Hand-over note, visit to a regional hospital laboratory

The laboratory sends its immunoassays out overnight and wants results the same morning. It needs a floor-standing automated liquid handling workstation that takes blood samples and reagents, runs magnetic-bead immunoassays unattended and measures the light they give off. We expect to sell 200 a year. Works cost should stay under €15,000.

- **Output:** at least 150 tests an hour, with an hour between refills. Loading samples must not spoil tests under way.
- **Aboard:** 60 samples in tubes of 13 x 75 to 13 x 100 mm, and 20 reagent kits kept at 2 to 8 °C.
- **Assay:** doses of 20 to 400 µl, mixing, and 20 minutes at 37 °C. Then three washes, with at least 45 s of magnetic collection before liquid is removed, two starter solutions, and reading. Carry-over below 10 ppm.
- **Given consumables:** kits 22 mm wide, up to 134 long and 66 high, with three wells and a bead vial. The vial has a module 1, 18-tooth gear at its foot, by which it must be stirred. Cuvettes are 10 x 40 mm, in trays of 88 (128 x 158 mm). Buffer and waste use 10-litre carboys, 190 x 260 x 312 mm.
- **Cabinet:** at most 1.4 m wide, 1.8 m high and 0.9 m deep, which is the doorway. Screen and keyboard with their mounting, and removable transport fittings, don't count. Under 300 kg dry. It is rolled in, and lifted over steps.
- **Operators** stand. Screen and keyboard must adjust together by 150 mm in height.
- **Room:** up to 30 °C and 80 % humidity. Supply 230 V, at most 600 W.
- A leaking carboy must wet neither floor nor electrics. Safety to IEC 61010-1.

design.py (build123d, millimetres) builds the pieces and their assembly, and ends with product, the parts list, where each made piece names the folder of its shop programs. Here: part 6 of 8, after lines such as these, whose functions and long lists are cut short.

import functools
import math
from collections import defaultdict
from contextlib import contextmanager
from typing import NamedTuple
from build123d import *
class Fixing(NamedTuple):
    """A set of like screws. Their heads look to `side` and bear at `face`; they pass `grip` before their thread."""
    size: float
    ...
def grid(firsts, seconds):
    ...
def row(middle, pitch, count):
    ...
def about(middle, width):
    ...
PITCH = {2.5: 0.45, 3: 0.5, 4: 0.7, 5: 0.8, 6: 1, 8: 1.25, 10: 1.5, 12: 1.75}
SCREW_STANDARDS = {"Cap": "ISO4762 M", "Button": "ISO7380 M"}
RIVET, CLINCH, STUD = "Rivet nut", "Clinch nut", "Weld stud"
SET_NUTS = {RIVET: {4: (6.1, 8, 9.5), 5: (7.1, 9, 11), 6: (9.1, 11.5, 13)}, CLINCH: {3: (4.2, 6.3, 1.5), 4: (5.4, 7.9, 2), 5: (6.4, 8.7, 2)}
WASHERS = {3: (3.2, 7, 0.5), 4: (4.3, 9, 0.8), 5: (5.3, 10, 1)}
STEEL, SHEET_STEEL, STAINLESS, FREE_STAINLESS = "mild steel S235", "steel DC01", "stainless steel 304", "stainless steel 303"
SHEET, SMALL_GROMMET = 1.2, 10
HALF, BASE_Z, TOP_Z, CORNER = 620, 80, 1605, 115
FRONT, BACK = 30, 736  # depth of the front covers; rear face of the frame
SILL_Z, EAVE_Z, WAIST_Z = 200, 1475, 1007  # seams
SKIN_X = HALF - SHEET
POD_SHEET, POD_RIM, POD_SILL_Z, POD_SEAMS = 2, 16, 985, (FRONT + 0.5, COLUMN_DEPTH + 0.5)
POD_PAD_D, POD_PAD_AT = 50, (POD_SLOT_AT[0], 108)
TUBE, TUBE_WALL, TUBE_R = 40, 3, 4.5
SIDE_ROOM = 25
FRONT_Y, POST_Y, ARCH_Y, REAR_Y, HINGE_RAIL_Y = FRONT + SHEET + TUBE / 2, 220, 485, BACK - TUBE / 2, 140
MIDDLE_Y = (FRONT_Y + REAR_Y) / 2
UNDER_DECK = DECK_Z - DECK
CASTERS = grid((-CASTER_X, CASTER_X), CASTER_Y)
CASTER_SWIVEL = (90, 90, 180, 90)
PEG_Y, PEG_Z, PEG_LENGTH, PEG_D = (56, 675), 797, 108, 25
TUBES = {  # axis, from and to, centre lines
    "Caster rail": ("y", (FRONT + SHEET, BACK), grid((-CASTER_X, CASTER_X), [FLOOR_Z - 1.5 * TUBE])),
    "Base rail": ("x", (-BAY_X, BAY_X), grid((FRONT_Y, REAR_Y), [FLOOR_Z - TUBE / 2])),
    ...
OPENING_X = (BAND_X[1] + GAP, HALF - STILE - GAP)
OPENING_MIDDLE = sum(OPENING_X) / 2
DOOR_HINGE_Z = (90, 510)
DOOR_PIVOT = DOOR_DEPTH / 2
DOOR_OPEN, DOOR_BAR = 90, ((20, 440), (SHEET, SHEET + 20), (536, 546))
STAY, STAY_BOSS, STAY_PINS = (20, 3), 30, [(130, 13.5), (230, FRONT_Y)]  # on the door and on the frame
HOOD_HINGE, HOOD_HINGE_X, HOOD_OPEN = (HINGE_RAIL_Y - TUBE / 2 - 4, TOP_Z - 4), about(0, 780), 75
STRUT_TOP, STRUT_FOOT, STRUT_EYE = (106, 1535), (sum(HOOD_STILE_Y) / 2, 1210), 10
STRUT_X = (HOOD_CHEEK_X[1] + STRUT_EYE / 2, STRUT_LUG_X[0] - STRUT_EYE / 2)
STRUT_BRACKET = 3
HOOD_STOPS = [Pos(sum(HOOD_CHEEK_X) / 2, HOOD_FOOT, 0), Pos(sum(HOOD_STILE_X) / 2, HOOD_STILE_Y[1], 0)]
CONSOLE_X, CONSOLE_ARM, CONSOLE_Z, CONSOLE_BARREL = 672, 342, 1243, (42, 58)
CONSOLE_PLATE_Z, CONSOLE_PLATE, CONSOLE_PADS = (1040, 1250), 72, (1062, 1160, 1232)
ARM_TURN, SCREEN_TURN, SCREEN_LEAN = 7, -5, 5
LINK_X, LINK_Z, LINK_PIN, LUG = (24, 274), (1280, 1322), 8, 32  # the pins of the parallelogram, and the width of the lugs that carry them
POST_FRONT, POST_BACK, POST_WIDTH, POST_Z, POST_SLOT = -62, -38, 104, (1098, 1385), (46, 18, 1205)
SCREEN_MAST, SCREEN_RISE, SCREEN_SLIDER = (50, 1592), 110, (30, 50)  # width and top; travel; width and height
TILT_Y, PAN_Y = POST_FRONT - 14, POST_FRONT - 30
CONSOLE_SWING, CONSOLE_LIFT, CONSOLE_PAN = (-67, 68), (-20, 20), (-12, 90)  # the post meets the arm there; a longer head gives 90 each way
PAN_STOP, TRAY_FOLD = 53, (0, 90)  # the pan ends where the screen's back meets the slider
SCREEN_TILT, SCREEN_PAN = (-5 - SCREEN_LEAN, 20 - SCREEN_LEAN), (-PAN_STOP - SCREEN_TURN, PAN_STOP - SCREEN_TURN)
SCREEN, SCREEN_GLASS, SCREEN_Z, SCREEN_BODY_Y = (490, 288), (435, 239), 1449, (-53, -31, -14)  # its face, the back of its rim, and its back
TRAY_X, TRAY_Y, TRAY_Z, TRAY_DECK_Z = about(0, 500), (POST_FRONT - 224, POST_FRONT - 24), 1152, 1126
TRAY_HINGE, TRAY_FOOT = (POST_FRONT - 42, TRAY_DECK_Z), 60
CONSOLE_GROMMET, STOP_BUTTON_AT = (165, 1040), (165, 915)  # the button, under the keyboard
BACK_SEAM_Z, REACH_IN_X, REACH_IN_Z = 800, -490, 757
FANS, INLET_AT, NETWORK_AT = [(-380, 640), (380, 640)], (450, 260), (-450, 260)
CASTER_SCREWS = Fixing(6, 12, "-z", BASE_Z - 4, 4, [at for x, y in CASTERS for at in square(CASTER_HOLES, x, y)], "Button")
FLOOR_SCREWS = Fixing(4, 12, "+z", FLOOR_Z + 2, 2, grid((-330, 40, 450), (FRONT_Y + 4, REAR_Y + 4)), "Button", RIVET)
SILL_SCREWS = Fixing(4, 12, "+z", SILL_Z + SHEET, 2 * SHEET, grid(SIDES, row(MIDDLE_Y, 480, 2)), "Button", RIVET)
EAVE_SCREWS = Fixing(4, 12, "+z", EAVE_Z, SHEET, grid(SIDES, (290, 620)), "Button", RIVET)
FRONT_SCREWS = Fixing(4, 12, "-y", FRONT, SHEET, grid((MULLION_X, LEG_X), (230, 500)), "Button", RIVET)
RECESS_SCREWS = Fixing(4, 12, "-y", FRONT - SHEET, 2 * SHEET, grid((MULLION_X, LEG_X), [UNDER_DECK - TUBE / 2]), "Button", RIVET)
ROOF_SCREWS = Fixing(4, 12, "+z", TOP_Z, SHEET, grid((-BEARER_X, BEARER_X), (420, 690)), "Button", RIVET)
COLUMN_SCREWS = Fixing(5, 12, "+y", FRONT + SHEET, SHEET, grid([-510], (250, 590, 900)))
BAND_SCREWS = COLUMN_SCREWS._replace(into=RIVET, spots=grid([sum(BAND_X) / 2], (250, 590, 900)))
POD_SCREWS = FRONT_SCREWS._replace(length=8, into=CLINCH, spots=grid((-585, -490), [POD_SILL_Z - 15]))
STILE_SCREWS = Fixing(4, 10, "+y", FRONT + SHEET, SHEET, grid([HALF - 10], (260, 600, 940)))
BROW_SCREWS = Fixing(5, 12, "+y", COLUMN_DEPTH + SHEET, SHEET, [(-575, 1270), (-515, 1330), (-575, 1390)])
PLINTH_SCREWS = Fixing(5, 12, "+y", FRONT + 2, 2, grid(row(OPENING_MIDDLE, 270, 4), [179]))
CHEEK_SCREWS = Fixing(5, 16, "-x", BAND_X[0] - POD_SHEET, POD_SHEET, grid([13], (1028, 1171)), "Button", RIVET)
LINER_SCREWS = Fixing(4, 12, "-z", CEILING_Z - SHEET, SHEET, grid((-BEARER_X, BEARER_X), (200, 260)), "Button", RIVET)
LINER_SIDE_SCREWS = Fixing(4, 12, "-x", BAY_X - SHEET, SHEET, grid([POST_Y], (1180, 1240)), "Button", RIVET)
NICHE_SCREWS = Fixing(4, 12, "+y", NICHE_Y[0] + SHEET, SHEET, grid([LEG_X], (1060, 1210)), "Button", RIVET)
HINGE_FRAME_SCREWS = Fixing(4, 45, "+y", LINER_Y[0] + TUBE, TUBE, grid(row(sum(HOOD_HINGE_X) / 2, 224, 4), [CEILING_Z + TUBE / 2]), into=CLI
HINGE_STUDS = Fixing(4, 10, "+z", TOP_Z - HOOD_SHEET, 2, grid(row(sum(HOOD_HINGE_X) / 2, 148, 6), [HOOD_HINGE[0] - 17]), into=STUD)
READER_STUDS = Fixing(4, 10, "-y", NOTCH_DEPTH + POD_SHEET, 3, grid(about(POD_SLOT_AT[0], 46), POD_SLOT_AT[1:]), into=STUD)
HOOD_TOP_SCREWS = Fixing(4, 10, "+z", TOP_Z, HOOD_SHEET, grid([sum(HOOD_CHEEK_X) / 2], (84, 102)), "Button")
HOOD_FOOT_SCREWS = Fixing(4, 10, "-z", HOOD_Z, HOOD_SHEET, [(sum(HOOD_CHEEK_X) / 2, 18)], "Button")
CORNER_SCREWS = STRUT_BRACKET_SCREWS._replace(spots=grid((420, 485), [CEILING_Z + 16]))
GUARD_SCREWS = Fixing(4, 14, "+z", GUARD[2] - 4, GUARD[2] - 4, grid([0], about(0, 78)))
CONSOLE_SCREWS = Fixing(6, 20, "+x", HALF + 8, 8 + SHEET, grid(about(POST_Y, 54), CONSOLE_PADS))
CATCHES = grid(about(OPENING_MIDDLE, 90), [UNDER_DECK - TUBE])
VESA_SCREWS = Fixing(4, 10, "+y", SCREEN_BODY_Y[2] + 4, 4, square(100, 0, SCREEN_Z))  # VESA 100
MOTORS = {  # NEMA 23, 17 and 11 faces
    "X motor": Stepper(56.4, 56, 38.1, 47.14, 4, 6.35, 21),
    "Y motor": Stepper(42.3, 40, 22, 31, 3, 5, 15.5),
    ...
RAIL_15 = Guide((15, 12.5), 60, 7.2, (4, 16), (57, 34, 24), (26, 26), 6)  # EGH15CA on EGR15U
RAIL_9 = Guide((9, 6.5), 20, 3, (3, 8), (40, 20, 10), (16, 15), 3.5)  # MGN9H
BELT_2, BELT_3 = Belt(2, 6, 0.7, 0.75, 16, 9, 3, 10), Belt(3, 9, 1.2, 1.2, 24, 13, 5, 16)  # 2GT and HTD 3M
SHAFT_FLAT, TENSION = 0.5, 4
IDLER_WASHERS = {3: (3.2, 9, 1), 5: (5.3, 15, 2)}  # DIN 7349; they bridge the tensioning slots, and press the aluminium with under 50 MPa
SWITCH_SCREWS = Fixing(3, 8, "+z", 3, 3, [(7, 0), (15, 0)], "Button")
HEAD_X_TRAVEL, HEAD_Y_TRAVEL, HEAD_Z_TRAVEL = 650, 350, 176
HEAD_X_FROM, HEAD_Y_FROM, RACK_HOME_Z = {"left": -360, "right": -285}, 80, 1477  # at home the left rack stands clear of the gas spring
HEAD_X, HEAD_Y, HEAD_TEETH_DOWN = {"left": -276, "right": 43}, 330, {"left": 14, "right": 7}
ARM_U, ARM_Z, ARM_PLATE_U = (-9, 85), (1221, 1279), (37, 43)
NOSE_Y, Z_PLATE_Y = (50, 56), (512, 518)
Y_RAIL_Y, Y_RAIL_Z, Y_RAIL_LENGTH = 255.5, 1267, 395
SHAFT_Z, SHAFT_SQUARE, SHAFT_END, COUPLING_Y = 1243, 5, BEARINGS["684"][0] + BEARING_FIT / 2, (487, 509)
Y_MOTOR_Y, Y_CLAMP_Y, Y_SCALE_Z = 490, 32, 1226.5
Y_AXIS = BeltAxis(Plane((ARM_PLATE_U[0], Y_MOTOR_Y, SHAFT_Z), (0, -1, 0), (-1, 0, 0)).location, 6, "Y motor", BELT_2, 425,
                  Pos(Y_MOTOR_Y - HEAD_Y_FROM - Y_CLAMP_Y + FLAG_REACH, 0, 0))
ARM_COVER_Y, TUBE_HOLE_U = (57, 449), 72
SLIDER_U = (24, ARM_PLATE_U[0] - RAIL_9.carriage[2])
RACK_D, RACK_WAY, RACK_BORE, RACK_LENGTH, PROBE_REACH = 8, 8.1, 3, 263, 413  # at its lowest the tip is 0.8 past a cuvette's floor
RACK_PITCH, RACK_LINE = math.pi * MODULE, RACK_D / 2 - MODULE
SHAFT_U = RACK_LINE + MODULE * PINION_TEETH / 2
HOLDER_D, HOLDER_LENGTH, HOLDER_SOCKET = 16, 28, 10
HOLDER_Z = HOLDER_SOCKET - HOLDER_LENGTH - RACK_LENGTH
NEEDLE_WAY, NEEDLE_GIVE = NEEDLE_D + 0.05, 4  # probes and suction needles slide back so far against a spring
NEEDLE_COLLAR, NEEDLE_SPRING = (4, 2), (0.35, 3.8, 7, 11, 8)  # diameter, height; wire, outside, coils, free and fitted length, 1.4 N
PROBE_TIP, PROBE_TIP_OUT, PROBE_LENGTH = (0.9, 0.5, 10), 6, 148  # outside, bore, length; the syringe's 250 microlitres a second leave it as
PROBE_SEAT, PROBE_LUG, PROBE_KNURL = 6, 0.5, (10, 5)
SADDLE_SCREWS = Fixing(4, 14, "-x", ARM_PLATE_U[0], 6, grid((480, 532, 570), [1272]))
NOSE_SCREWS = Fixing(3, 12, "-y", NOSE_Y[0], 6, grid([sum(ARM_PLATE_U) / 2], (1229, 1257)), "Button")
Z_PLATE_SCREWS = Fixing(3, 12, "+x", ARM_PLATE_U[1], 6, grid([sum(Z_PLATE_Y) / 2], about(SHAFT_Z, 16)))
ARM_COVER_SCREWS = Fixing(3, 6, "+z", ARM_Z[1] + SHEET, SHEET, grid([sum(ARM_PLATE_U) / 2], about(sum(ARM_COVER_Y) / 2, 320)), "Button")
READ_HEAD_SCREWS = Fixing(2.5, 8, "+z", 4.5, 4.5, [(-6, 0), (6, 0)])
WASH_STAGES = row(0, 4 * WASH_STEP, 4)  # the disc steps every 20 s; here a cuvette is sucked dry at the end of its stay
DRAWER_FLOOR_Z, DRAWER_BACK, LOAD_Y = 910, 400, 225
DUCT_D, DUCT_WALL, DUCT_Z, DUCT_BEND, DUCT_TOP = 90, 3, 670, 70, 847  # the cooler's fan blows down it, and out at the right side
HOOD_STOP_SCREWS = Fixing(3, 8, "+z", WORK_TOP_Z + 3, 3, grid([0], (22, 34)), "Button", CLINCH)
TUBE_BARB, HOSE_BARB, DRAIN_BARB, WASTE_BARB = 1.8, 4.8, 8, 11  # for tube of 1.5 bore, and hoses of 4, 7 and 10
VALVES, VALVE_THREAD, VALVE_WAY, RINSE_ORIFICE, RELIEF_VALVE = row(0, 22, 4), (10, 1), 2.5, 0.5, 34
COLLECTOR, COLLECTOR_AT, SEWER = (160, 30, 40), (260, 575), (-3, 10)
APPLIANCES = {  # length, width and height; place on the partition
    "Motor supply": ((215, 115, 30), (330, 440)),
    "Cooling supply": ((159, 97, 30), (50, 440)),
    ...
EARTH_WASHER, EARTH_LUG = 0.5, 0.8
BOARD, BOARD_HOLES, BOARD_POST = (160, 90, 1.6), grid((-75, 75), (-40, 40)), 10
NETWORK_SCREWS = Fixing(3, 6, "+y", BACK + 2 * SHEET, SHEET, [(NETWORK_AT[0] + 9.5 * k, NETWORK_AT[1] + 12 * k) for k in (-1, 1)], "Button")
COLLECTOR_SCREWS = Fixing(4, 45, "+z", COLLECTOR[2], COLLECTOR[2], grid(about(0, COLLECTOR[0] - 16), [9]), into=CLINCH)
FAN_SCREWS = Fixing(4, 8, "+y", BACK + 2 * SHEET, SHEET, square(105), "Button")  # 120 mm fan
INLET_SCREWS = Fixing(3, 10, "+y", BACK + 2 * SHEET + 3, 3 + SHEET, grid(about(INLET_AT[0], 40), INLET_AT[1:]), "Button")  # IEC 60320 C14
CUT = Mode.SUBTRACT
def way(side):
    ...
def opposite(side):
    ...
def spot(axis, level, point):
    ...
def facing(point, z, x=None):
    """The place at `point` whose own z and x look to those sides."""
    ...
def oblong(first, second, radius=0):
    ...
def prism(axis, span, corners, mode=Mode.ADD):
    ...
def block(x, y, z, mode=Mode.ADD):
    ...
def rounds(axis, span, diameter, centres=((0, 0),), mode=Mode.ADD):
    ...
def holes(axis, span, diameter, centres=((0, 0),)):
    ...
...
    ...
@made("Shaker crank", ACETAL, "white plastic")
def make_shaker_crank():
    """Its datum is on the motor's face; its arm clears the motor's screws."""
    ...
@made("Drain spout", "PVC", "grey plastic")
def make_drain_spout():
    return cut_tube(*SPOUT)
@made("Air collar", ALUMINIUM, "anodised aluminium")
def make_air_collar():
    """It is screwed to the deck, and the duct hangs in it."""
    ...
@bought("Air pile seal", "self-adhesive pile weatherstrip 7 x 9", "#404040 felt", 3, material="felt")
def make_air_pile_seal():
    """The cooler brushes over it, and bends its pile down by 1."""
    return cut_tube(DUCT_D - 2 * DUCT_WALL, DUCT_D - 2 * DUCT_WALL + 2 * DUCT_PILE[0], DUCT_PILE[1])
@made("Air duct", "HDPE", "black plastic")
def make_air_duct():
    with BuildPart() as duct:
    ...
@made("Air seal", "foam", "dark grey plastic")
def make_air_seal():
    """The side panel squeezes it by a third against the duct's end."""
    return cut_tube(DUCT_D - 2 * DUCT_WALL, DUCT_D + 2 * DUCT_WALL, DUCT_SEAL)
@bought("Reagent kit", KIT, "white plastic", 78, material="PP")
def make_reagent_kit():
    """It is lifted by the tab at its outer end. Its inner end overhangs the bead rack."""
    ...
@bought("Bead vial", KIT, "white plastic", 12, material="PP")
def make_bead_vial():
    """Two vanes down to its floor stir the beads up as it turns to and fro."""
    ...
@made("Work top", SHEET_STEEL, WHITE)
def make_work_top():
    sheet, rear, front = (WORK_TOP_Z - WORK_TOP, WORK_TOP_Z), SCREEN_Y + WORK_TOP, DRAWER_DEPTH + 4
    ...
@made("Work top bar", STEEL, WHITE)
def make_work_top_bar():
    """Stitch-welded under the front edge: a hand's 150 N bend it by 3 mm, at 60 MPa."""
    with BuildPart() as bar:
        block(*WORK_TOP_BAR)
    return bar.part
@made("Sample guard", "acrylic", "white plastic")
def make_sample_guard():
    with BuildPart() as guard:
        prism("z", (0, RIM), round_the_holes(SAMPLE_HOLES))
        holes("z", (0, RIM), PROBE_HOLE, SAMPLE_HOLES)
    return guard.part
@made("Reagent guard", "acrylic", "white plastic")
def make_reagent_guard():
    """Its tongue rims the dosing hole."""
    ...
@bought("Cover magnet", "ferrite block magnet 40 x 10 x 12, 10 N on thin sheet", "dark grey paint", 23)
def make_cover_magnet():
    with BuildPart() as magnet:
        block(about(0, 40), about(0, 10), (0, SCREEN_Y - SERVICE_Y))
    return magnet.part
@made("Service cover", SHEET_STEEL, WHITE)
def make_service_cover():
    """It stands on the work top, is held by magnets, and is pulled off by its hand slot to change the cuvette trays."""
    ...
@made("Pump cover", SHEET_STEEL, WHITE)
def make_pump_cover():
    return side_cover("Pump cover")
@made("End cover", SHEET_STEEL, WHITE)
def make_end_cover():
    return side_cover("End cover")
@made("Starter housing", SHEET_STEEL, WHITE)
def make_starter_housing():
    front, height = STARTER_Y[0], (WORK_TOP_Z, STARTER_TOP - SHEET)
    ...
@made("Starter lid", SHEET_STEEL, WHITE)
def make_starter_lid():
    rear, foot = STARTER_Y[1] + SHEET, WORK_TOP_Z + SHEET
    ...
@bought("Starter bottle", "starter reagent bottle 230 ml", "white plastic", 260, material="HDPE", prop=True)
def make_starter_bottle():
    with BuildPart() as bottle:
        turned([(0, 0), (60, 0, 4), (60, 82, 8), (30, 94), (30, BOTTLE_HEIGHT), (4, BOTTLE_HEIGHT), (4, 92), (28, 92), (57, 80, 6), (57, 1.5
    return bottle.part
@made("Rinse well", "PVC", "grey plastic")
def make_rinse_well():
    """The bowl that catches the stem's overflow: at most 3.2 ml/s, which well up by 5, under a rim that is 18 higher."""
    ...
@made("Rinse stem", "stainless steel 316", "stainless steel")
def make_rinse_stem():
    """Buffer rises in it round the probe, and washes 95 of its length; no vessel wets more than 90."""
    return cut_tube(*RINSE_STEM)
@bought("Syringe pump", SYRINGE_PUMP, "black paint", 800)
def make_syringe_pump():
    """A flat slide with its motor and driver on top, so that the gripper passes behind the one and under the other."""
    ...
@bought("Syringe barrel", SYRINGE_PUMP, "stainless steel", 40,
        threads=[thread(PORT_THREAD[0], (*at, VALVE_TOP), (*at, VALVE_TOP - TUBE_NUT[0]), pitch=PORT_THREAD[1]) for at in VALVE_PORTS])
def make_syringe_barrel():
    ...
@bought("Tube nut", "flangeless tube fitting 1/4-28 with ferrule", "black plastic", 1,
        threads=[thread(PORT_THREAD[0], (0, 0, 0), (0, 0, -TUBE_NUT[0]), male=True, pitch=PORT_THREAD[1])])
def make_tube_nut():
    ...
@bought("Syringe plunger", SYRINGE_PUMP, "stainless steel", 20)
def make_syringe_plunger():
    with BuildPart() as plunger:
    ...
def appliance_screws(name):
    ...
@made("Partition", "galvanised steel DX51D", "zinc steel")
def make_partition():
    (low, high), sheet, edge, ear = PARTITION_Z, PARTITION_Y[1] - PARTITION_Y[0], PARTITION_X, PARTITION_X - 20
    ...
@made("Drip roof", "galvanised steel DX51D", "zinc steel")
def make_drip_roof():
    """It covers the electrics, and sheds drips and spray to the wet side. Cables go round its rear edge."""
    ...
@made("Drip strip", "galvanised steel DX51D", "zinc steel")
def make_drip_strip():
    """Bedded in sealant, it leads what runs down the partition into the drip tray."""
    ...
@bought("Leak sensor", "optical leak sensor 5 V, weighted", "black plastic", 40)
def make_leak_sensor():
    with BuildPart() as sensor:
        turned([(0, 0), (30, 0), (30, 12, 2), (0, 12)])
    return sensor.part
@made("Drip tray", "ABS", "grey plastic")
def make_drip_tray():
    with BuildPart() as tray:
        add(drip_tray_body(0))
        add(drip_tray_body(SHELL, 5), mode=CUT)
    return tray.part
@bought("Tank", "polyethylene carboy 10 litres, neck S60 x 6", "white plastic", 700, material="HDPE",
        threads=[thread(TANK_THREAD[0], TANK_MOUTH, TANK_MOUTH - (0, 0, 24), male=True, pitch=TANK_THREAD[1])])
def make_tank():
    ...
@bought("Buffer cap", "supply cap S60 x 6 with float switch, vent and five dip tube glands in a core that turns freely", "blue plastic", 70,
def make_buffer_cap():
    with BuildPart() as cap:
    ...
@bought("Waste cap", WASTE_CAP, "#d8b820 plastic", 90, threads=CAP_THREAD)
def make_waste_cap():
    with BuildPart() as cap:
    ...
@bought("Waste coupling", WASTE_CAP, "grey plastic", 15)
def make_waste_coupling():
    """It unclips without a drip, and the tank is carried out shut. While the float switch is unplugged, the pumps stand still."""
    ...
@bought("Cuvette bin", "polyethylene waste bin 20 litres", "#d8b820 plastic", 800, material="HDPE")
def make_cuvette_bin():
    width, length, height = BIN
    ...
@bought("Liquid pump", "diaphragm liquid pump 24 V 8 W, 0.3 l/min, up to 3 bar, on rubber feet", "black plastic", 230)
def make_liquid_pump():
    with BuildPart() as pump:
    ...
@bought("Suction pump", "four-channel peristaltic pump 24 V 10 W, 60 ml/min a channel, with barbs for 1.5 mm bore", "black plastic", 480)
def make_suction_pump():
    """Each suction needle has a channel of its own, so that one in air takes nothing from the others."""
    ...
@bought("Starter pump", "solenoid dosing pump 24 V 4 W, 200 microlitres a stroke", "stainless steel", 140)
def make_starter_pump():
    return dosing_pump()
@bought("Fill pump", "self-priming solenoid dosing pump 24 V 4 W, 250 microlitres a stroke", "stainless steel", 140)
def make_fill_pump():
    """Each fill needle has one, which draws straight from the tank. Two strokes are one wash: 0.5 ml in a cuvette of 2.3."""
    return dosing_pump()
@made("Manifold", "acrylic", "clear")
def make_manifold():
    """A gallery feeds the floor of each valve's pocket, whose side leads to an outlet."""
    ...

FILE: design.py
@bought("Valve", "cartridge solenoid valve 2/2, 24 V 2 W, M10 x 1", "black plastic", 45, threads=[thread(10, (0, 0, 0), (0, 0, -5), male=True, pitch=1)])
def make_valve():
    with BuildPart() as valve:
        turned([(0, -11.5), (5, -11.5), (5, -5), (10, -5), (10, 0), (16, 0), (16, 6), (20, 6), (20, 34), (0, 34)])
        hexagon((0, 6), 17)
    return valve.part


def hose_nipple(size, barb, orifice=None):
    with BuildPart() as nipple:
        turned([(0, -2 * size), (size, -2 * size), (size, 4), (barb, 4), (barb, 12), (0, 12)])
        hexagon((0, 4), size + 2)
        holes("z", (-2 * size, 12), orifice or 0.6 * barb)
    return nipple.part


@bought("Hose nipple", "polypropylene hose nipple M6 for 1.5 mm bore, with sealing ring", "white plastic", 0.5, threads=[thread(6, (0, 0, 0), (0, 0, -12), male=True)])
def make_hose_nipple():
    return hose_nipple(6, TUBE_BARB)


@bought("Inlet nipple", "polypropylene hose nipple M8 for 4 mm bore, with sealing ring", "white plastic", 1, threads=[thread(8, (0, 0, 0), (0, 0, -16), male=True)])
def make_inlet_nipple():
    return hose_nipple(8, HOSE_BARB)


@bought("Rinse nipple", "polypropylene restrictor nipple M6 for 4 mm bore, orifice 0.5, with sealing ring", "blue plastic", 0.6, threads=[thread(6, (0, 0, 0), (0, 0, -12), male=True)])
def make_rinse_nipple():
    """At the gallery's 1 bar it gives a rinse stem 1.8 ml/s."""
    with BuildPart() as nipple:
        add(hose_nipple(6, HOSE_BARB, RINSE_ORIFICE))
        holes("z", (-11.5, 12), 0.6 * HOSE_BARB)
    return nipple.part


@bought("Relief valve", "polypropylene relief valve M8 for 4 mm bore, opens at 1 bar, with sealing ring", "white plastic", 4, threads=[thread(8, (0, 0, 0), (0, 0, -16), male=True)])
def make_relief_valve():
    """It holds the gallery at 1 bar, which flushes a probe with 1.4 ml/s, and returns the rest to the tank."""
    with BuildPart() as valve:
        turned([(0, -16), (8, -16), (8, 4), (12, 4), (12, 26), (HOSE_BARB, 26), (HOSE_BARB, RELIEF_VALVE), (0, RELIEF_VALVE)])
        hexagon((0, 4), 10)
        holes("z", (-16, RELIEF_VALVE), 0.6 * HOSE_BARB)
    return valve.part


COLLECTOR_PORTS = {name: Fixing(size, 2 * size, "+z", COLLECTOR[2], 0, grid(spots, SEWER[:1]))
                   for name, size, spots in (("Drain nipple", 10, row(-34, 18, 3)), ("Hose nipple", 6, row(18, 12, len(WASH_STAGES))))}
COLLECTOR_ENDS = {name: Fixing(12, length, side, way(side).X * COLLECTOR[0] / 2, 0, [SEWER]) for name, length, side in (("Port plug", 12, "-x"), ("Waste nipple", 24, "+x"))}


@made("Waste collector", "PVC", "grey plastic")
def make_waste_collector():
    """Its gallery joins the three drains and the four suction lines into the one hose to the waste tank."""
    length, width, height = COLLECTOR
    with BuildPart() as collector:
        block(about(0, length), about(0, width), (0, height))
        holes("x", about(0, length), 12 - PITCH[12], [SEWER])
        tapped_blind(*COLLECTOR_PORTS.values(), *COLLECTOR_ENDS.values())
        holes("z", (SEWER[1], height), 6 - PITCH[6], COLLECTOR_PORTS["Hose nipple"].spots)
        clearance_holes(COLLECTOR_SCREWS)
    return collector.part


@bought("Drain nipple", "polypropylene hose nipple M10 for 7 mm bore, with sealing ring", "white plastic", 2, threads=[thread(10, (0, 0, 0), (0, 0, -20), male=True)])
def make_drain_nipple():
    return hose_nipple(10, DRAIN_BARB, 6)


@bought("Waste nipple", "polypropylene hose nipple M12 for 10 mm bore, with sealing ring", "white plastic", 3, threads=[thread(12, (0, 0, 0), (0, 0, -24), male=True)])
def make_waste_nipple():
    return hose_nipple(12, WASTE_BARB, 8)


@bought("Port plug", "polypropylene blanking plug M12 with sealing ring", "white plastic", 2, threads=[thread(12, (0, 0, 0), (0, 0, -12), male=True)])
def make_port_plug():
    with BuildPart() as plug:
        rounds("z", (-12, 0), 12)
        hexagon((0, 4), 14)
    return plug.part


def appliance(name):
    """A cased unit with two screw lugs, and two rows of terminals on its lid."""
    (length, width, height), screws = APPLIANCES[name][0], appliance_screws(name)
    with BuildPart() as case:
        prism("z", (0, screws.grip), oblong(about(0, length + 28), (-10, 10), 4))
        prism("z", (0, height), oblong(about(0, length), about(0, width), 2))
        for y in about(0, width - 14):
            block(about(0, min(length - 6, 90)), about(y, 10), (height, height + 8))
        clearance_holes(screws)
    return case.part


@bought("Motor supply", "enclosed power supply 230 V to 24 V, 350 W", "aluminium", 760)
def make_motor_supply():
    return appliance("Motor supply")


@bought("Cooling supply", "enclosed power supply 230 V to 12 V, 150 W", "aluminium", 480)
def make_cooling_supply():
    return appliance("Cooling supply")


@bought("Logic supply", "enclosed power supply 230 V to 24 V, 35 W", "aluminium", 230)
def make_logic_supply():
    return appliance("Logic supply")


@bought("Computer", "fanless box computer 12 V 30 W with CAN and Ethernet", "black paint", 2200)
def make_computer():
    return appliance("Computer")


@bought("Safety relay", "modular safety relay 24 V, three circuits, contacts 16 A", "#e0c020 plastic", 600)
def make_safety_relay():
    return appliance("Safety relay")


@bought("Fuse block", "blade fuse block 32 V, six ways, with fuses of 1 to 7.5 A", "black plastic", 140)
def make_fuse_block():
    return appliance("Fuse block")


@bought("Motor fuse block", "blade fuse block 32 V, three feeds of two ways each, with fuses of 7.5 A", "black plastic", 140)
def make_motor_fuse_block():
    return appliance("Motor fuse block")


@bought("Terminal block", "shrouded terminal block with brass terminals, 250 V 20 A, 12 ways", "grey plastic", 130)
def make_terminal_block():
    return appliance("Terminal block")


@made("Axis board", "FR4", "green plastic")
def make_axis_board():
    with BuildPart() as board:
        prism("z", (0, BOARD[2]), oblong(about(0, BOARD[0]), about(0, BOARD[1])))
        holes("z", (0, BOARD[2]), 3.2, BOARD_HOLES)
    return board.part


@bought("Board post", "brass hex standoff M3 x 10, male-female", "brass", 2, threads=spacer_threads(3, BOARD_POST, 5, 7))
def make_board_post():
    return hex_spacer(3, 5.5, BOARD_POST, 5, 7)


@bought("Fan", "fan 120 x 25, 12 V 2 W, with M4 inserts", "black plastic", 130, threads=threads_for(FAN_SCREWS, 8))
def make_fan():
    span = depth_of(FAN_SCREWS, SHEET + 25, SHEET)
    with BuildPart() as fan:
        prism("y", span, oblong((-60, 60), (-60, 60), 6))
        holes("y", span, 116)
        rounds("y", (span[0], span[1] - 3), 44)
        for angle in (0, 45, 90, 135):
            slots("y", (span[0], span[0] + 12), 118, 10, [(0, 0)], angle, Mode.ADD)
        tapped_through(25, FAN_SCREWS)
    return fan.part


@bought("Mains inlet", "IEC C14 inlet 250 V 6 A with filter, fuses and two-pole switch", "black plastic", 90)
def make_mains_inlet():
    face = INLET_SCREWS.face
    with BuildPart() as inlet:
        prism("y", (face - 3, face), oblong(about(INLET_AT[0], 50), about(INLET_AT[1], 62), 5))
        block(about(INLET_AT[0], 28), (face - 45, face), about(INLET_AT[1], 56))
        block(about(INLET_AT[0], 24), (face - 16, face), about(INLET_AT[1] - 15, 17), CUT)
        block(about(INLET_AT[0], 19), (face, face + 4), about(INLET_AT[1] + 17, 13))
        clearance_holes(INLET_SCREWS)
    return inlet.part


@bought("Network socket", "RJ45 feed-through socket with D-size flange", "black plastic", 20, threads=threads_for(NETWORK_SCREWS, 5))
def make_network_socket():
    (x, z), (back, face) = NETWORK_AT, depth_of(NETWORK_SCREWS, SHEET + 5, SHEET)
    with BuildPart() as socket:
        prism("y", (back, face), oblong(about(x, 26), about(z, 31), 3))
        rounds("y", (face - 32, face + 3), 23.6, [NETWORK_AT])
        block(about(x, 12), (face - 12, face + 3), about(z, 9), CUT)
        tapped_through(5, NETWORK_SCREWS)
    return socket.part


@bought("Earth stud", "weld-on earth stud M4 x 10 with contact flange", "steel", 2, material=STEEL, threads=STUD_THREAD)
def make_earth_stud():
    return weld_stud(13)


@bought("Earth lock washer", "serrated lock washer DIN 6798 A 4.3", "zinc steel", 0.2)
def make_earth_lock_washer():
    return make_ring(4.3, 8, EARTH_WASHER)


@bought("Earth lug", "crimp ring terminal M4, 1.5 square mm", "brass", 0.7)
def make_earth_lug():
    with BuildPart() as lug:
        prism("z", (0, EARTH_LUG), [(-4, -4, 3), (4, -4, 3), (4, 3), (2, 9), (-2, 9), (-4, 3)])
        rounds("y", (8, 16), 4, [(0, 2)])
        holes("z", (0, EARTH_LUG), 4.3)
    return lug.part


STOP_BUTTON = "emergency stop button 22 mm, two break contacts, 24 V"


@bought("Stop button", STOP_BUTTON, "red plastic", 35, threads=[thread(22, (0, 0, 0), (0, 0, -12), male=True, pitch=1)])
def make_stop_button():
    with BuildPart() as button:
        turned([(0, -40), (20, -40), (20, -12), (22, -12), (22, 0), (29, 0), (29, 6), (20, 6), (20, 12), (38, 12), (38, 22, 5), (0, 22)])
    return button.part


@bought("Stop button nut", "ring nut M22 x 1", "black plastic", 2, threads=[thread(22, (0, 0, 0), (0, 0, 6), pitch=1)])
def make_stop_button_nut():
    return make_ring(22, 29, 6)


# ---- Putting it together: each call places copies, and notes their body, their joins and their step ----

PLACES, BODIES = defaultdict(list), defaultdict(list, frame=[])
JOINS, JOINTS, STOPS, LOOPS, COUPLES, FOLLOWERS, SPRINGS, DRIVES, TOOLS, CABLES, ORDER = ([] for _ in range(11))
BENCHES = [ORDER]
HOME = Location()

def standard(name, sold_as, **more):
    PIECES[name] = {"bought": sold_as, **more}
    return name


def join(kind, copies, *others):
    JOINS.extend([copy, other, kind] for copy in ([copies] if isinstance(copies, str) else copies) for other in others)


class Unit:
    """A sub-assembly with a datum of its own, on one body. With hand -1 it is built as its mirror image in x."""

    def __init__(self, at=HOME, body="frame", hand=1):
        self.at, self.body, self.hand = at, body, hand

    def on(self, body):
        return Unit(self.at, body, self.hand)

    def within(self, place):
        """The unit whose datum lies at that place in this one."""
        return Unit(self.locate(place, ("x", 0)), self.body, self.hand)

    def point(self, point):
        x, y, z = point
        return (self.at * Pos(self.hand * x, y, z)).position

    def way(self, side):
        return self.point(way(side) if isinstance(side, str) else side) - self.point((0, 0, 0))

    def locate(self, place, twin):
        """`twin` is the piece's own plane of symmetry, by which it serves both hands."""
        if self.hand > 0:
            return self.at * place
        normal = way(twin[0])
        origin, x, z = (self.point((place * Pos(p + normal * 2 * (twin[1] - p.dot(normal)))).position) for p in (Vector(), way("x"), way("z")))
        return Plane(origin, x_dir=x - origin, z_dir=z - origin).location

    def add(self, name, place=HOME, twin=("y", 0)):
        PLACES[name].append(self.locate(place, twin))
        BODIES[self.body].append(f"{name}-{len(PLACES[name])}")
        return BODIES[self.body][-1]

    def step(self, copies, side=None, travel=60, then=(), **more):
        """`then`: further straight moves on the way out."""
        if then:
            more["path"] = [self.way(side) * travel, *then]
        elif side:
            more.update({"from": self.way(side), "travel": travel})
        BENCHES[-1].append({"put": list(copies), **more})
        return copies

    def put(self, name, side=None, place=HOME, travel=60, twin=("y", 0), **more):
        return self.step([self.add(name, place, twin)], side, travel, **more)[0]

    def put_all(self, name, side, places, travel=60, **more):
        return self.step([self.add(name, place) for place in places], side, travel, **more)

    def screw(self, *fixings, **more):
        for f in fixings:
            sold_as = f"{SCREW_STANDARDS[f.head]}{f.size}x{f.length}"
            name = standard(f"{f.head} screw {sold_as.split()[1]}", sold_as)
            for at in f.spots:
                self.put(name, f.side, facing(spot(f.side, f.face, at), f.side), f.length + 1, **more)

    def nut(self, fixing, locked=False, **more):
        """A washer and a nut on each screw of a fixing."""
        size, side = fixing.size, opposite(fixing.side)
        nut = standard(f"Lock nut M{size}", f"ISO10511 M{size}") if locked else standard(f"Nut M{size}", f"ISO4032 M{size}")
        for name, depth in ((standard(f"Washer M{size}", f"ISO7089 M{size}"), fixing.grip), (nut, fixing.grip + WASHERS[size][2])):
            self.put_all(name, side, seats(fixing, depth, side), 12, **more)

    def flange_nut(self, studs, **more):
        """Its flange bridges the wide hole round a weld stud."""
        side = opposite(studs.side)
        self.put_all("Flange nut", side, seats(studs, studs.grip, side), 12, **more)

    def clinch(self, sheet, thickness, *fixings):
        """Self-clinching nuts, pressed into the far side of a sheet."""
        for f in fixings:
            side = opposite(f.side)
            join("press", self.put_all(standard(f"{CLINCH} M{f.size}", f"CLINCH M{f.size}"), side, seats(f, f.grip + thickness, side), 5), sheet)

    def weld_studs(self, sheet, fixing, name=STUD):
        side = opposite(fixing.side)
        join("weld", self.put_all(name, side, seats(fixing, 0, side), 5), sheet)

    def set_screw(self, size, length, tip, side):
        """Fitted with threadlocker, as is every screw in a piece that moves."""
        name = standard(f"Set screw M{size}x{length}", f"ISO4026 M{size}x{length}")
        return self.put(name, side, facing(Vector(tip) + way(side) * length, side), length + 10)

    def dowel(self, size, length, point, side):
        return self.put(standard(f"Dowel {size}x{length}", f"ISO2338 {size}x{length}"), side, facing(point, side), length + 2)

    def bearing(self, number, point, side, turning, travel=20):
        """A ball bearing whose inner ring turns with that body."""
        rings = [unit.add(standard(f"Bearing {number} {ring} ring", f"BEARING {number}"), facing(point, side))
                 for unit, ring in ((self, "outer"), (self.on(turning), "inner"))]
        return self.step(rings, side, travel)

    @contextmanager
    def bench(self, name, side, travel=60, **more):
        """What is put inside is built aside, and then comes in as one."""
        BENCHES.append([])
        yield
        steps = BENCHES.pop()
        BENCHES[-1].append({"group": name, "steps": steps})
        self.step(["@" + name], side, travel, **more)

    def joint(self, name, kind, at, axis, span=None, **more):
        """A joint on this unit's body; gives the unit on the body that it moves."""
        JOINTS.append({"name": name, "type": kind, "on": self.body, "moves": name, "at": self.point(at), "axis": self.way(axis),
                       **({"range": list(span)} if span else {}), **more})
        return self.on(name)

    def via(self, *points, sweep=None):
        """Corners of a cable's way; `sweep` is how far before each the cable begins to bend."""
        return [(self.body, self.point(point), sweep) for point in points]


MACHINE = Unit()


def fit_frame():
    """The frame is MIG welded in a jig, and powder coated after welding."""
    sides = {"Sill rail": "+z", "Mullion": "+z", "Hinge rail": "-y"}
    boxes = {}
    for name, (axis, span, _) in TUBES.items():
        reach = spot(axis, (span[1] - span[0]) / 2, (TUBE / 2, TUBE / 2))
        copies = MACHINE.put_all(name, sides.get(name, "+z"), [Pos(centre) for centre in tube_centres(name)], 1500)
        for copy, centre in zip(copies, tube_centres(name)):
            for other, (at, size) in boxes.items():
                laps = sorted(a + b - abs(c) for a, b, c in zip(reach, size, centre - at))
                if laps[0] > -0.01 and laps[1] > TUBE / 2:
                    join("weld", copy, other)
            boxes[copy] = (centre, reach)
    for k, pad in enumerate(MACHINE.put_all("Caster pad", "-z", [Pos(x, y, BASE_Z) for x, y in CASTERS])):
        join("weld", pad, f"Caster rail-{k // 2 + 1}")
    for number, side in ((1, "-x"), (2, "+x")):
        front, rear = MACHINE.put_all("Peg boss", side, [facing((way(side).X * (SKIN_X - SIDE_ROOM), y, PEG_Z), side) for y in PEG_Y])
        join("weld", front, f"Front leg-{number}")
        join("weld", rear, f"Side rail-{number}")
    join("weld", MACHINE.put_all("Console pad", "+x", [Pos(0, 0, z) for z in CONSOLE_PADS]), "Frame post-2")
    bosses = [facing((x + inward * STAY_PINS[1][0], FRONT_Y, UNDER_DECK - TUBE), "-z") for x, inward in zip(OPENING_X, (1, -1))]
    join("weld", MACHINE.put_all("Stay boss", "-z", bosses), "Deck rail-1")
    fit_earth_stud("Rear leg-2")
    for f in frame_fixings():
        name = standard(f"{RIVET} M{f.size}", f"knurled blind rivet nut M{f.size} with thin head", finish="zinc steel", material=STEEL, set=True,
                        threads=[thread(f.size, (0, 0, -TUBE_WALL), (0, 0, -SET_NUTS[RIVET][f.size][2]))])
        places = seats(f, f.grip, f.side)
        for nut, place in zip(MACHINE.put_all(name, f.side, places, 15), places):
            join("stake", nut, next(tube for tube, (at, size) in boxes.items() if all(abs(v) < r + 0.01 for v, r in zip(place.position - at, size))))
    for (x, y), swivel in zip(CASTERS, CASTER_SWIVEL):
        swung = [MACHINE.add(f"Caster {part}", Pos(x, y, 0) * Rot(0, 0, swivel)) for part in ("body", "wheel", "thumbwheel", "foot")]
        MACHINE.step([MACHINE.add("Caster plate", Pos(x, y, 0)), *swung], "-z")
    MACHINE.screw(CASTER_SCREWS)
    MACHINE.put("Cabinet floor", "+y", travel=800)
    MACHINE.screw(FLOOR_SCREWS)
    fit_formed_cover("Plinth", "Short boss", PLINTH_SCREWS)
    MACHINE.put_all("Door catch", "-z", [Pos(x, 0, z) for x, z in CATCHES])
    MACHINE.screw(ALL_CATCH_SCREWS)


def out_of_the_back(x, z):
    """The way from behind the shut doors, over the partition."""
    return [(0, 30, 0), (REACH_IN_X - x, 0, 0), (0, 130, 0), (0, 0, REACH_IN_Z - z), (0, BACK, 0)]


def fit_formed_cover(name, boss, screws, side="-y"):
    """Bosses are solvent-cemented into the cover, and screwed from behind while nothing stands there yet."""
    with MACHINE.bench(name.lower(), side, 200):
        cover = MACHINE.put(name)
        join("glue", MACHINE.put_all(boss, "+y", [facing(spot("y", screws.face - screws.grip, at), "+y") for at in screws.spots], 90), cover)
    MACHINE.screw(screws)


def fit_niche():
    MACHINE.put("Liner niche", "-x")
    MACHINE.screw(NICHE_SCREWS)


def fit_panels():
    with MACHINE.bench("liner", "-y", 500):
        liner = MACHINE.put("Liner")
        join("weld", MACHINE.put("Liner jamb", "+x"), liner)  # TIG stitches from behind
        MACHINE.put("Guard switch", "-y", HOOD_SWITCH)
        MACHINE.screw(HOOD_SWITCH_SCREWS)
        MACHINE.nut(HOOD_SWITCH_SCREWS)
    MACHINE.screw(LINER_SCREWS, LINER_SIDE_SCREWS)
    for place in HOOD_STOPS:
        stop = MACHINE.put("Hood stop", "+z", place)
        MACHINE.screw(shifted(HOOD_STOP_SCREWS, place))
        join("glue", MACHINE.put("Hood pad", "-y", place), stop)
    fit_hood()
    MACHINE.put("Skirt", "+x")
    MACHINE.put("Skirt", "-x", Pos(0, 2 * MIDDLE_Y, 0) * Rot(0, 0, 180))
    with MACHINE.bench("left side", "-x", 36, then=[(0, -8, 0), (-230, 0, 0)]):
        fit_earth_stud(MACHINE.put("Left side panel"))
        with MACHINE.bench("pod with reader", "+x", 260):
            pod = MACHINE.put("Pod")
            join("weld", [MACHINE.put("Pod rim", "-x"), MACHINE.put("Pod cheek", "+x")], pod)  # TIG, dressed flush
            MACHINE.weld_studs(pod, READER_STUDS)
            MACHINE.clinch(pod, POD_SHEET, POD_SCREWS)
            join("snap", MACHINE.put("Pod pad", "+z", Pos(*POD_PAD_AT, WAIST_Z - POD_SHEET), 20), pod)
            MACHINE.put("Barcode reader", "+y")
            MACHINE.flange_nut(READER_STUDS)
        MACHINE.screw(POD_SCREWS)
        fit_column()
    with MACHINE.bench("right side", "+x", 100):
        panel = MACHINE.put("Right side panel")
        fit_earth_stud(panel)
        MACHINE.put("Door stile", "-y")
        MACHINE.screw(STILE_SCREWS)
        join("snap", MACHINE.put("Cord grip", "+x", facing(spot("x", SKIN_X, CONSOLE_GROMMET), "+x")), panel)
        join("glue", MACHINE.put("Air seal", "-x", facing((SKIN_X, LOAD_Y, DUCT_Z), "-x")), panel)
        fit_stop_button()
    MACHINE.screw(SILL_SCREWS, EAVE_SCREWS, FRONT_SCREWS)
    MACHINE.put("Recess strip", "-y")
    MACHINE.screw(RECESS_SCREWS)
    MACHINE.put("Roof", "+z", travel=140)
    MACHINE.screw(ROOF_SCREWS)
    for side in ("-x", "+x"):
        MACHINE.put_all("Carrying peg", side, [facing((way(side).X * HALF, y, PEG_Z), side) for y in PEG_Y])


def fit_column():
    """Band and column go onto the left side panel while it lies on the bench."""
    with MACHINE.bench("band with nuts", "-y", 100):
        band = MACHINE.put("Band")
        join("glue", MACHINE.within(BAND_ENDS[1]).put("Band cap", "+z", travel=10), band)
        for f in (BAND_SCREWS, CHEEK_SCREWS):
            join("stake", MACHINE.put_all(f"{RIVET} M{f.size}", f.side, seats(f, f.grip, f.side), 15), band)
    MACHINE.screw(BAND_SCREWS, CHEEK_SCREWS)
    PIECES["Button screw M5x16"]["finish"] = "blackened steel"
    fit_formed_cover("Lower column", "Short boss", COLUMN_SCREWS)
    fit_formed_cover("Upper column", "Long boss", BROW_SCREWS, "-x")


def fit_doors():
    (eye, pin), level = map(Vector, STAY_PINS), Vector(0, 0, DOOR_BAR[2][1])
    for k, (name, x, hinges) in enumerate(zip(("Left door", "Right door"), OPENING_X, DOOR_HINGES)):
        jamb, catch = Unit(Pos(x, 0, SILL_Z), hand=-1 if k else 1), f"Door catch-{k + 1}"
        door = jamb.joint(name.lower(), "hinge", (DOOR_PIVOT, DOOR_PIVOT, DOOR_HINGE_Z[0]), "+z" if k else "-z", (0, DOOR_OPEN), holds_by=[catch, f"{name}-1"])
        link, leaf = door.joint(door.body + " stay", "hinge", eye + level, "+z"), MACHINE.on(door.body)
        with MACHINE.bench(name.lower() + " with hinges", "-y", 140):
            panel = leaf.put(name, place=jamb.at)
            join("weld", door.put("Door bar", "+y", twin=("z", sum(DOOR_BAR[2]) / 2)), panel)
            for place in hinges:
                moving, _ = MACHINE.step([leaf.add("Door hinge leaf", place), MACHINE.add("Door hinge block", place)], "+y")
                join("weld", moving, panel)  # spot welds
            stay = link.put("Door stay", "+y", Plane(eye + level + (0, 0, 0.05), pin - eye, way("z")).location)
            door.put("Stay screw", "+z", Pos(eye + level), 14, then=[(0, 40, 0)])
        seat = (*STAY_PINS[1], UNDER_DECK - TUBE - STAY_BOSS - SILL_Z)
        stop = jamb.put("Stay screw", "-z", facing(seat, "-z"), 20, then=out_of_the_back(jamb.point(seat).X, jamb.point(seat).Z - 20))
        LOOPS.append({"between": [link.body, jamb.body], "type": "slot", "at": jamb.point(pin + level), "axis": way("z"), "along": jamb.way((pin - eye).normalized())})
        STOPS.append({"joint": door.body, "at": 0, "between": [panel, catch]})
        STOPS.append({"joint": door.body, "at": DOOR_OPEN, "between": [stay, stop]})
    for at in ALL_HINGE_SCREWS.spots:
        MACHINE.screw(ALL_HINGE_SCREWS._replace(spots=[at]), then=out_of_the_back(*at))


def fit_gas_spring(hood, name, x, inward):
    top, foot = spot("x", x, STRUT_TOP), spot("x", x, STRUT_FOOT)
    place = Pos(top) * Rot(-math.degrees(math.atan2(STRUT_TOP[0] - STRUT_FOOT[0], STRUT_TOP[1] - STRUT_FOOT[1])), 0, 0)
    tube = MACHINE.joint(f"{name} gas spring", "hinge", top, "+x")
    rod = tube.joint(f"{name} gas spring rod", "slide", (top + foot) / 2, tuple((foot - top).normalized()), (-10, 60))
    hood.step([tube.add("Gas spring tube", place), rod.add("Gas spring rod", place)], inward)
    hood.put("Shoulder screw", inward, facing(foot - way(inward) * STRUT_EYE / 2, inward))
    with MACHINE.bench(f"{name} strut bracket", "+y"):
        if name == "left":
            MACHINE.clinch(MACHINE.put("Strut bracket", place=Pos(x, 0, 0)), STRUT_BRACKET, LEFT_STRUT_SCREWS)
        else:
            plate = MACHINE.put("Corner plate")
            join("weld", MACHINE.put("Strut lug", "-y"), plate)
            MACHINE.clinch(plate, STRUT_BRACKET, CORNER_SCREWS)
    MACHINE.put("Shoulder screw", "-x", facing(top + (STRUT_EYE / 2, 0, 0), "-x"), 21)
    if name == "left":
        MACHINE.put(standard("Nut M6", "ISO4032 M6"), "+x", facing(top + (STRUT_EYE / 2 + STRUT_BRACKET, 0, 0), "+x"), 8)
    LOOPS.append({"between": [rod.body, hood.body], "at": foot, "axis": way("x")})


def fit_hood():
    """Hinge and gas springs go onto it on the bench; it is then screwed on through the hinge rail, before the roof."""
    hood = MACHINE.joint("hood", "hinge", spot("x", OPENING_MIDDLE, HOOD_HINGE), "-x", (0, HOOD_OPEN), holds_by=["Gas spring tube-1", "Gas spring rod-1"])
    with MACHINE.bench("glazed hood", "-y", 160):
        rim, bezel, stile = hood.put("Hood rim"), hood.put("Hood bezel", "-y", travel=120), hood.put("Hood stile", "+y", travel=120)
        join("weld", [bezel, stile, hood.put("Hood bow", "+y")], rim)  # TIG stitches
        join("weld", hood.put("Strut plate", "-x"), stile)
        hood.weld_studs(rim, HINGE_STUDS)
        join("glue", hood.put("Hood pane", "-x", travel=1100), bezel)  # acrylic foam tape
        hood.put("Hood cheek", "-x")
        hood.screw(HOOD_TOP_SCREWS, HOOD_FOOT_SCREWS)
        hood.put("Guard magnet", "+y", HOOD_MAGNET)
        hood.screw(shifted(GUARD_SCREWS, HOOD_MAGNET))
        for name, x, inward in zip(("left", "right"), STRUT_X, ("+x", "-x")):
            fit_gas_spring(hood, name, x, inward)
        with MACHINE.bench("hood hinge", "-z", 12, then=[(0, 60, 0)]):
            leaf, _ = MACHINE.step([MACHINE.add("Hood hinge fixed leaf"), hood.add("Hood hinge moving leaf")])
            MACHINE.clinch(leaf, 2, HINGE_FRAME_SCREWS)
        hood.flange_nut(HINGE_STUDS)
    MACHINE.screw(HINGE_FRAME_SCREWS, LEFT_STRUT_SCREWS, CORNER_SCREWS)
    STOPS.append({"joint": "hood", "at": 0, "between": ["Hood cheek-1", "Hood pad-1"]})


def fit_console():
    root, raised = Unit(Pos(CONSOLE_X, POST_Y, 0) * Rot(0, 0, ARM_TURN)), {"screen rise": SCREEN_RISE}
    knuckle = root.joint("console arm", "hinge", (0, 0, CONSOLE_Z), "+z", CONSOLE_SWING, holds_by=["Console bracket-1", "Console knuckle-1"], after={"console post": 75})
    arm = knuckle.joint("console lift", "hinge", (LINK_X[0], 0, LINK_Z[1]), "-y", CONSOLE_LIFT, holds_by=["Console knuckle-1", "Console arm-1"])
    link = knuckle.joint("console link", "hinge", (LINK_X[0], 0, LINK_Z[0]), "-y")
    head = arm.joint("console head", "hinge", (LINK_X[1], 0, LINK_Z[1]), "-y")
    post = head.within(Pos(CONSOLE_ARM, 0, 0) * Rot(0, 0, -ARM_TURN)).joint("console post", "hinge", (0, 0, LINK_Z[0]), "+z", CONSOLE_PAN,
                                                                            holds_by=["Console head-1", "Console post-1"], after=raised)
    slider = post.joint("screen rise", "slide", (0, POST_FRONT, SCREEN_Z), "+z", (0, SCREEN_RISE), holds_by=["Console post-1", "Screen slider-1"])
    leaning = slider.within(Pos(0, TILT_Y, SCREEN_Z) * Rot(-SCREEN_LEAN, 0, 0) * Pos(0, -TILT_Y, -SCREEN_Z))
    yoke = leaning.joint("screen tilt", "hinge", (0, TILT_Y, SCREEN_Z), "-x", SCREEN_TILT, holds_by=["Screen slider-1", "Screen yoke-1"])
    screen = yoke.within(Pos(0, PAN_Y, 0) * Rot(0, 0, SCREEN_TURN)).joint("screen pan", "hinge", (0, 0, SCREEN_Z), "+z", SCREEN_PAN,
                                                                          holds_by=["Screen yoke-1", "Screen plate-1"], after=raised)
    shelf = post.joint("tray fold", "hinge", (0, *TRAY_HINGE), "-x", TRAY_FOLD, holds_by=["Console post-1", "Keyboard tray-1"], after=raised)
    LOOPS.append({"between": [link.body, head.body], "at": root.point((LINK_X[1], 0, LINK_Z[0])), "axis": root.way("y")})
    *_, column, tray, carriage, _, _ = MACHINE.step([
        MACHINE.add("Console bracket"), knuckle.add("Console knuckle"), arm.add("Console arm"), link.add("Console link"),
        link.add("Console cable cover"), head.add("Console head"), post.add("Console post"), shelf.add("Keyboard tray"),
        slider.add("Screen slider"), yoke.add("Screen yoke"), screen.add("Screen plate")], "+x")
    STOPS.extend({"joint": slider.body, "at": at, "between": [carriage, column]} for at in (0, SCREEN_RISE))
    STOPS.append({"joint": shelf.body, "at": 0, "between": [tray, column]})
    MACHINE.screw(CONSOLE_SCREWS)
    SOCKETS.update({"console arm": link, "console post": post, "screen": screen, "tray": shelf})
    screen.put("Screen", "-y")
    screen.screw(VESA_SCREWS)
    join("rests", shelf.put("Keyboard", "+z", Pos(0, sum(TRAY_Y) / 2, TRAY_Z - 10)), tray)
    join("rests", shelf.put("Mouse", "+z", Pos(TRAY_X[1] + 62, TRAY_Y[0] + 50, TRAY_DECK_Z + 1)), tray)


def fit_motor(unit, name, joint, place, plate, wheel=None, socket=0, span=None):
    """A stepper on its plate, with its pulley as (name, belt, level). Gives the rotor's unit, the motor's two copies and the pulley."""
    seat = unit.within(place)
    shaft = seat.joint(joint, "hinge", (0, 0, 0), "+z", span)
    with seat.bench(joint + " unit", "-z", MOTORS[name].reach + 5):
        pair = seat.step([seat.add(name, Rot(0, 0, socket)), shaft.add(name + " rotor")])
        if wheel:
            size, level = hub_screw(wheel[1])
            tip = (MOTORS[name].shaft / 2 - SHAFT_FLAT, 0, wheel[2] + level)
            wheel = shaft.put(wheel[0], "+z", Pos(0, 0, wheel[2]), 30)
            shaft.set_screw(size, size + 2, tip, "+x")
    seat.screw(motor_screws(name, plate))
    SOCKETS[joint] = seat.within(Rot(0, 0, socket) * Pos(MOTORS[name].frame / 2 + 5, 0, 5 - MOTORS[name].length))
    return shaft, pair, wheel


def fit_guide(unit, name, guide, length, place, riders, every=1):
    """A rail with its carriages, given as (unit, place along the rail)."""
    bed = unit.within(place)
    sliders = [rider.within(place).add("Large carriage" if guide is RAIL_15 else "Small carriage", Pos(x, 0, 0)) for rider, x in riders]
    bed.step([bed.add(name), *sliders], "+z", 45)
    screws = rail_screws(guide, length, every)
    covered = [at for at in screws.spots if any(abs(at[0] - x) < guide.carriage[0] / 2 + 4 for _, x in riders)]
    bed.screw(screws._replace(spots=[at for at in screws.spots if at not in covered]))
    for at in covered:
        slider, x = min(zip(sliders, (x for _, x in riders)), key=lambda pair: abs(pair[1] - at[0]))
        bed.screw(screws._replace(spots=[at]), aside={slider: bed.way((at[0] - x - guide.carriage[0], 0, 0))})


def fit_switch(unit, name, place):
    seat = SOCKETS[name + " home"] = unit.within(place)
    seat.put("Home switch", "+z", travel=20)
    seat.screw(SWITCH_SCREWS)


@contextmanager
def belt_axis(unit, slide, axis, belt_name, clamp, torque, speed, socket=0):
    """Motor, idler, home switch and belt of a slide, then its carriage. `clamp`: the copy that grips the belt, and the motor's sense."""
    large, lane = axis.belt is BELT_3, pitch_radius(axis.belt)
    level, plate = belt_plane(axis.belt) + axis.spacer, unit.within(axis.place)
    shaft, motor, wheel = fit_motor(plate, axis.motor, slide + " motor", Pos(0, 0, -axis.plate), axis.plate,
                                    ("X pulley" if large else "Motor pulley", axis.belt, axis.plate + level), socket)
    idling = plate.joint(slide + " idler", "hinge", (axis.span, 0, level), "+z")
    if axis.spacer:
        plate.put("Idler spacer", "+z", Pos(axis.span, 0, 0))
    name, seat = "X idler" if large else "Idler", axis.spacer + IDLER_WASHERS[axis.belt.axle][2]
    plate.put(name + " washer", "+z", Pos(axis.span, 0, axis.spacer), 20)
    _, second = plate.step([plate.add(name + " sleeve", Pos(axis.span, 0, seat)), idling.add(name, Pos(axis.span, 0, level))], "+z", 30)
    plate.screw(idler_screw(axis))
    plate.nut(idler_screw(axis), locked=True)
    fit_switch(plate, slide, axis.switch)
    loop = plate.put(belt_name, place=Pos(0, 0, level), in_place="wound")  # an endless belt, slipped over the slackened wheels
    yield
    COUPLES.append({"follows": shaft.body, "drive": slide, "ratio": clamp[1] * math.degrees(1 / lane), "between": [wheel, clamp[0]], "belt": loop})
    COUPLES.append({"follows": idling.body, "drive": shaft.body, "between": [second, wheel], "belt": loop})
    drive(slide, motor, 1000 * torque / lane, speed)


def drive(joint, motor, holding, speed, **more):
    """A stepper gives about six tenths of its holding torque at working speed."""
    DRIVES.append({"joint": joint, "by": motor, "rated": round(0.6 * holding, 2), "peak": round(0.9 * holding, 2), "speed": speed, **more})


SOCKETS = {}

def fit_arm(side, arm):
    """One arm, built on the bench and screwed to its saddle."""
    cage = arm.joint(f"{side} Y", "slide", (ARM_PLATE_U[0], HEAD_Y, Y_RAIL_Z), "+y", (HEAD_Y_FROM - HEAD_Y, HEAD_Y_FROM + HEAD_Y_TRAVEL - HEAD_Y))
    head = cage.within(Pos(0, HEAD_Y, 0))
    pinion = head.joint(f"{side} pinion", "hinge", (SHAFT_U, 0, SHAFT_Z), "-y")
    with arm.bench(f"{side} arm", "-z", 6.5, then=[(0, -620, 0)]):
        plate = arm.put("Arm plate", twin=("x", sum(ARM_PLATE_U) / 2))
        fit_guide(arm, "Y rail", RAIL_9, Y_RAIL_LENGTH, Y_RAIL, [(cage, HEAD_Y - Y_RAIL_Y)], 3)
        join("glue", arm.put("Y scale", "-x", facing((ARM_PLATE_U[0], HEAD_Y_FROM + HEAD_Y_TRAVEL / 2 + Y_READ_HEAD.position.Y, Y_SCALE_Z), "-x")), plate)
        clamp = head.add("Y belt clamp", Y_CLAMP)
        with belt_axis(arm, cage.body, Y_AXIS, "Y belt", (clamp, arm.hand), 0.45, 500, socket=180):
            with head.bench(f"{side} cage", "-x"):
                housing = head.put("Pinion cage")
                rack = fit_probe(side, head)
                gear = pinion.put("Pinion", "-y", facing((SHAFT_U, 0, SHAFT_Z), "-y"))
                for end in ("-y", "+y"):
                    outer, inner = head.bearing("6800", (SHAFT_U, 5 * way(end).Y, SHAFT_Z), end, pinion.body)
                    join("press", outer, housing)
                    join("press", inner, gear)
                head.put("Slider plate", "+x", twin=("x", sum(SLIDER_U) / 2))
                head.step([clamp], "+x")
                head.put("Read head", "+x", Y_READ_HEAD)
                head.screw(Y_CLAMP_SCREWS, shifted(READ_HEAD_SCREWS, Y_READ_HEAD))
            head.screw(CAGE_SCREWS)
        with arm.bench(f"{side} Z drive", "-x"):
            arm.put("Z motor plate", twin=("y", sum(Z_PLATE_Y) / 2))
            shaft, motor, _ = fit_motor(arm, "Z motor", f"{side} Z motor", Z_MOTOR_SEAT, 6)
            start = Z_PLATE_Y[1] - COUPLING_Y[1]
            shaft.put("Shaft coupling", "+z", Pos(0, 0, start))
            shaft.set_screw(3, 4, (2, 0, start + 4), "+x")
        arm.screw(Z_PLATE_SCREWS)
        with arm.bench(f"{side} nose with shaft", "-y", 460):  # both fits are made on the press, each on its own anvil
            nose = arm.put("Arm nose", twin=("y", sum(NOSE_Y) / 2))
            outer, inner = arm.bearing("684", (SHAFT_U, NOSE_Y[1] - 1, SHAFT_Z), "-y", shaft.body)
            bar = arm.on(shaft.body).put("Square shaft", "+y", facing((SHAFT_U, NOSE_Y[0] + 1, SHAFT_Z), "+y"), 20)
            join("press", outer, nose)
            join("press", bar, inner)
        arm.screw(NOSE_SCREWS)
        shaft.set_screw(3, 4, (SHAFT_END / 2, 0, start + 18), "+x")
        cover = arm.put("Arm cover", "+z", twin=("y", sum(ARM_COVER_Y) / 2))
        join("snap", arm.put("Small grommet", "+z", Pos(TUBE_HOLE_U, sum(ARM_COVER_Y) / 2, ARM_Z[1])), cover)
        arm.screw(ARM_COVER_SCREWS)
    arm.screw(SADDLE_SCREWS, then=[arm.way((-60, 0, 0)), (0, 0, -40), (0, 300, 0)])
    COUPLES.append({"follows": pinion.body, "drive": f"{side} Z", "ratio": -arm.hand * math.degrees(1 / (SHAFT_U - RACK_LINE)), "between": [gear, rack]})
    COUPLES.append({"follows": shaft.body, "drive": pinion.body, "ratio": 1, "between": [bar, gear]})  # no gears, but a sliding square drive
    drive(f"{side} Z", motor, 300 / (SHAFT_U - RACK_LINE), 300, brake=True)


def sprung_needle(carrier, name, seat):
    """The slide on which a needle gives way; `seat` is where its collar rests. Gives its unit, its collar and its spring."""
    needle = carrier.joint(name, "slide", seat, "+z", (0, NEEDLE_GIVE))
    foot = Vector(seat) + (0, 0, NEEDLE_COLLAR[1])
    collar, spring = needle.add("Needle collar", Pos(seat)), carrier.add("Needle spring", Pos(foot))
    SPRINGS.append({"copy": spring, "from": [carrier.body, carrier.point(foot + (0, 0, NEEDLE_SPRING[4]))], "to": [name, carrier.point(foot)]})
    return needle, collar, spring


def needle_stops(needle, collar, *seats):
    STOPS.extend({"joint": needle.body, "at": at, "between": [collar, seat]} for at, seat in zip((0, NEEDLE_GIVE), seats))


def fit_probe(side, head):
    down = HEAD_TEETH_DOWN[side] * RACK_PITCH
    quill = head.joint(f"{side} Z", "slide", (0, 0, SHAFT_Z), "+z", (down - HEAD_Z_TRAVEL, down)).within(Pos(0, 0, RACK_HOME_Z - down))
    rack = quill.put("Probe rack", "+z", travel=RACK_LENGTH)
    join("glue", quill.put("Rack cap", "+z", travel=20), rack)  # retaining compound
    holder = quill.put("Probe holder", "-z", Pos(0, 0, HOLDER_Z), 20)
    quill.set_screw(3, 4, (-RACK_D / 2, 0, HOLDER_SOCKET / 2 - RACK_LENGTH), "-x")
    needle, collar, spring = sprung_needle(quill, f"{side} probe", (0, 0, HOLDER_Z + PROBE_SEAT))
    with quill.bench(f"{side} probe with spring", "-z", 30):
        probe = needle.put("Probe", place=Pos(0, 0, PROBE_TIP_OUT - PROBE_REACH))
        tip = needle.put("Probe tip", "-z", Pos(0, 0, -PROBE_REACH), 10)
        join("solder", [tip, *needle.step([collar], "+z", 20)], probe)
        quill.step([spring], "+z", 20)
    quill.put("Probe lug", "-z", Pos(0, 0, HOLDER_Z), PROBE_LENGTH, twin=("x", 0))
    with quill.bench(f"{side} nut with bush", "-z", PROBE_LENGTH):
        nut = quill.put("Probe nut", place=Pos(0, 0, HOLDER_Z - PROBE_LUG))
        join("press", quill.put("Probe bush", "-z", Pos(0, 0, HOLDER_Z - PROBE_LUG - PROBE_KNURL[1]), 20), nut)
    needle_stops(needle, collar, nut, holder)
    TOOLS.append({"on": tip, "at": quill.point((0, 0, -PROBE_REACH)), "payload_kg": 0.001})
    SOCKETS[f"{side} probe"], SOCKETS[f"{side} cage"] = quill, head
    return rack
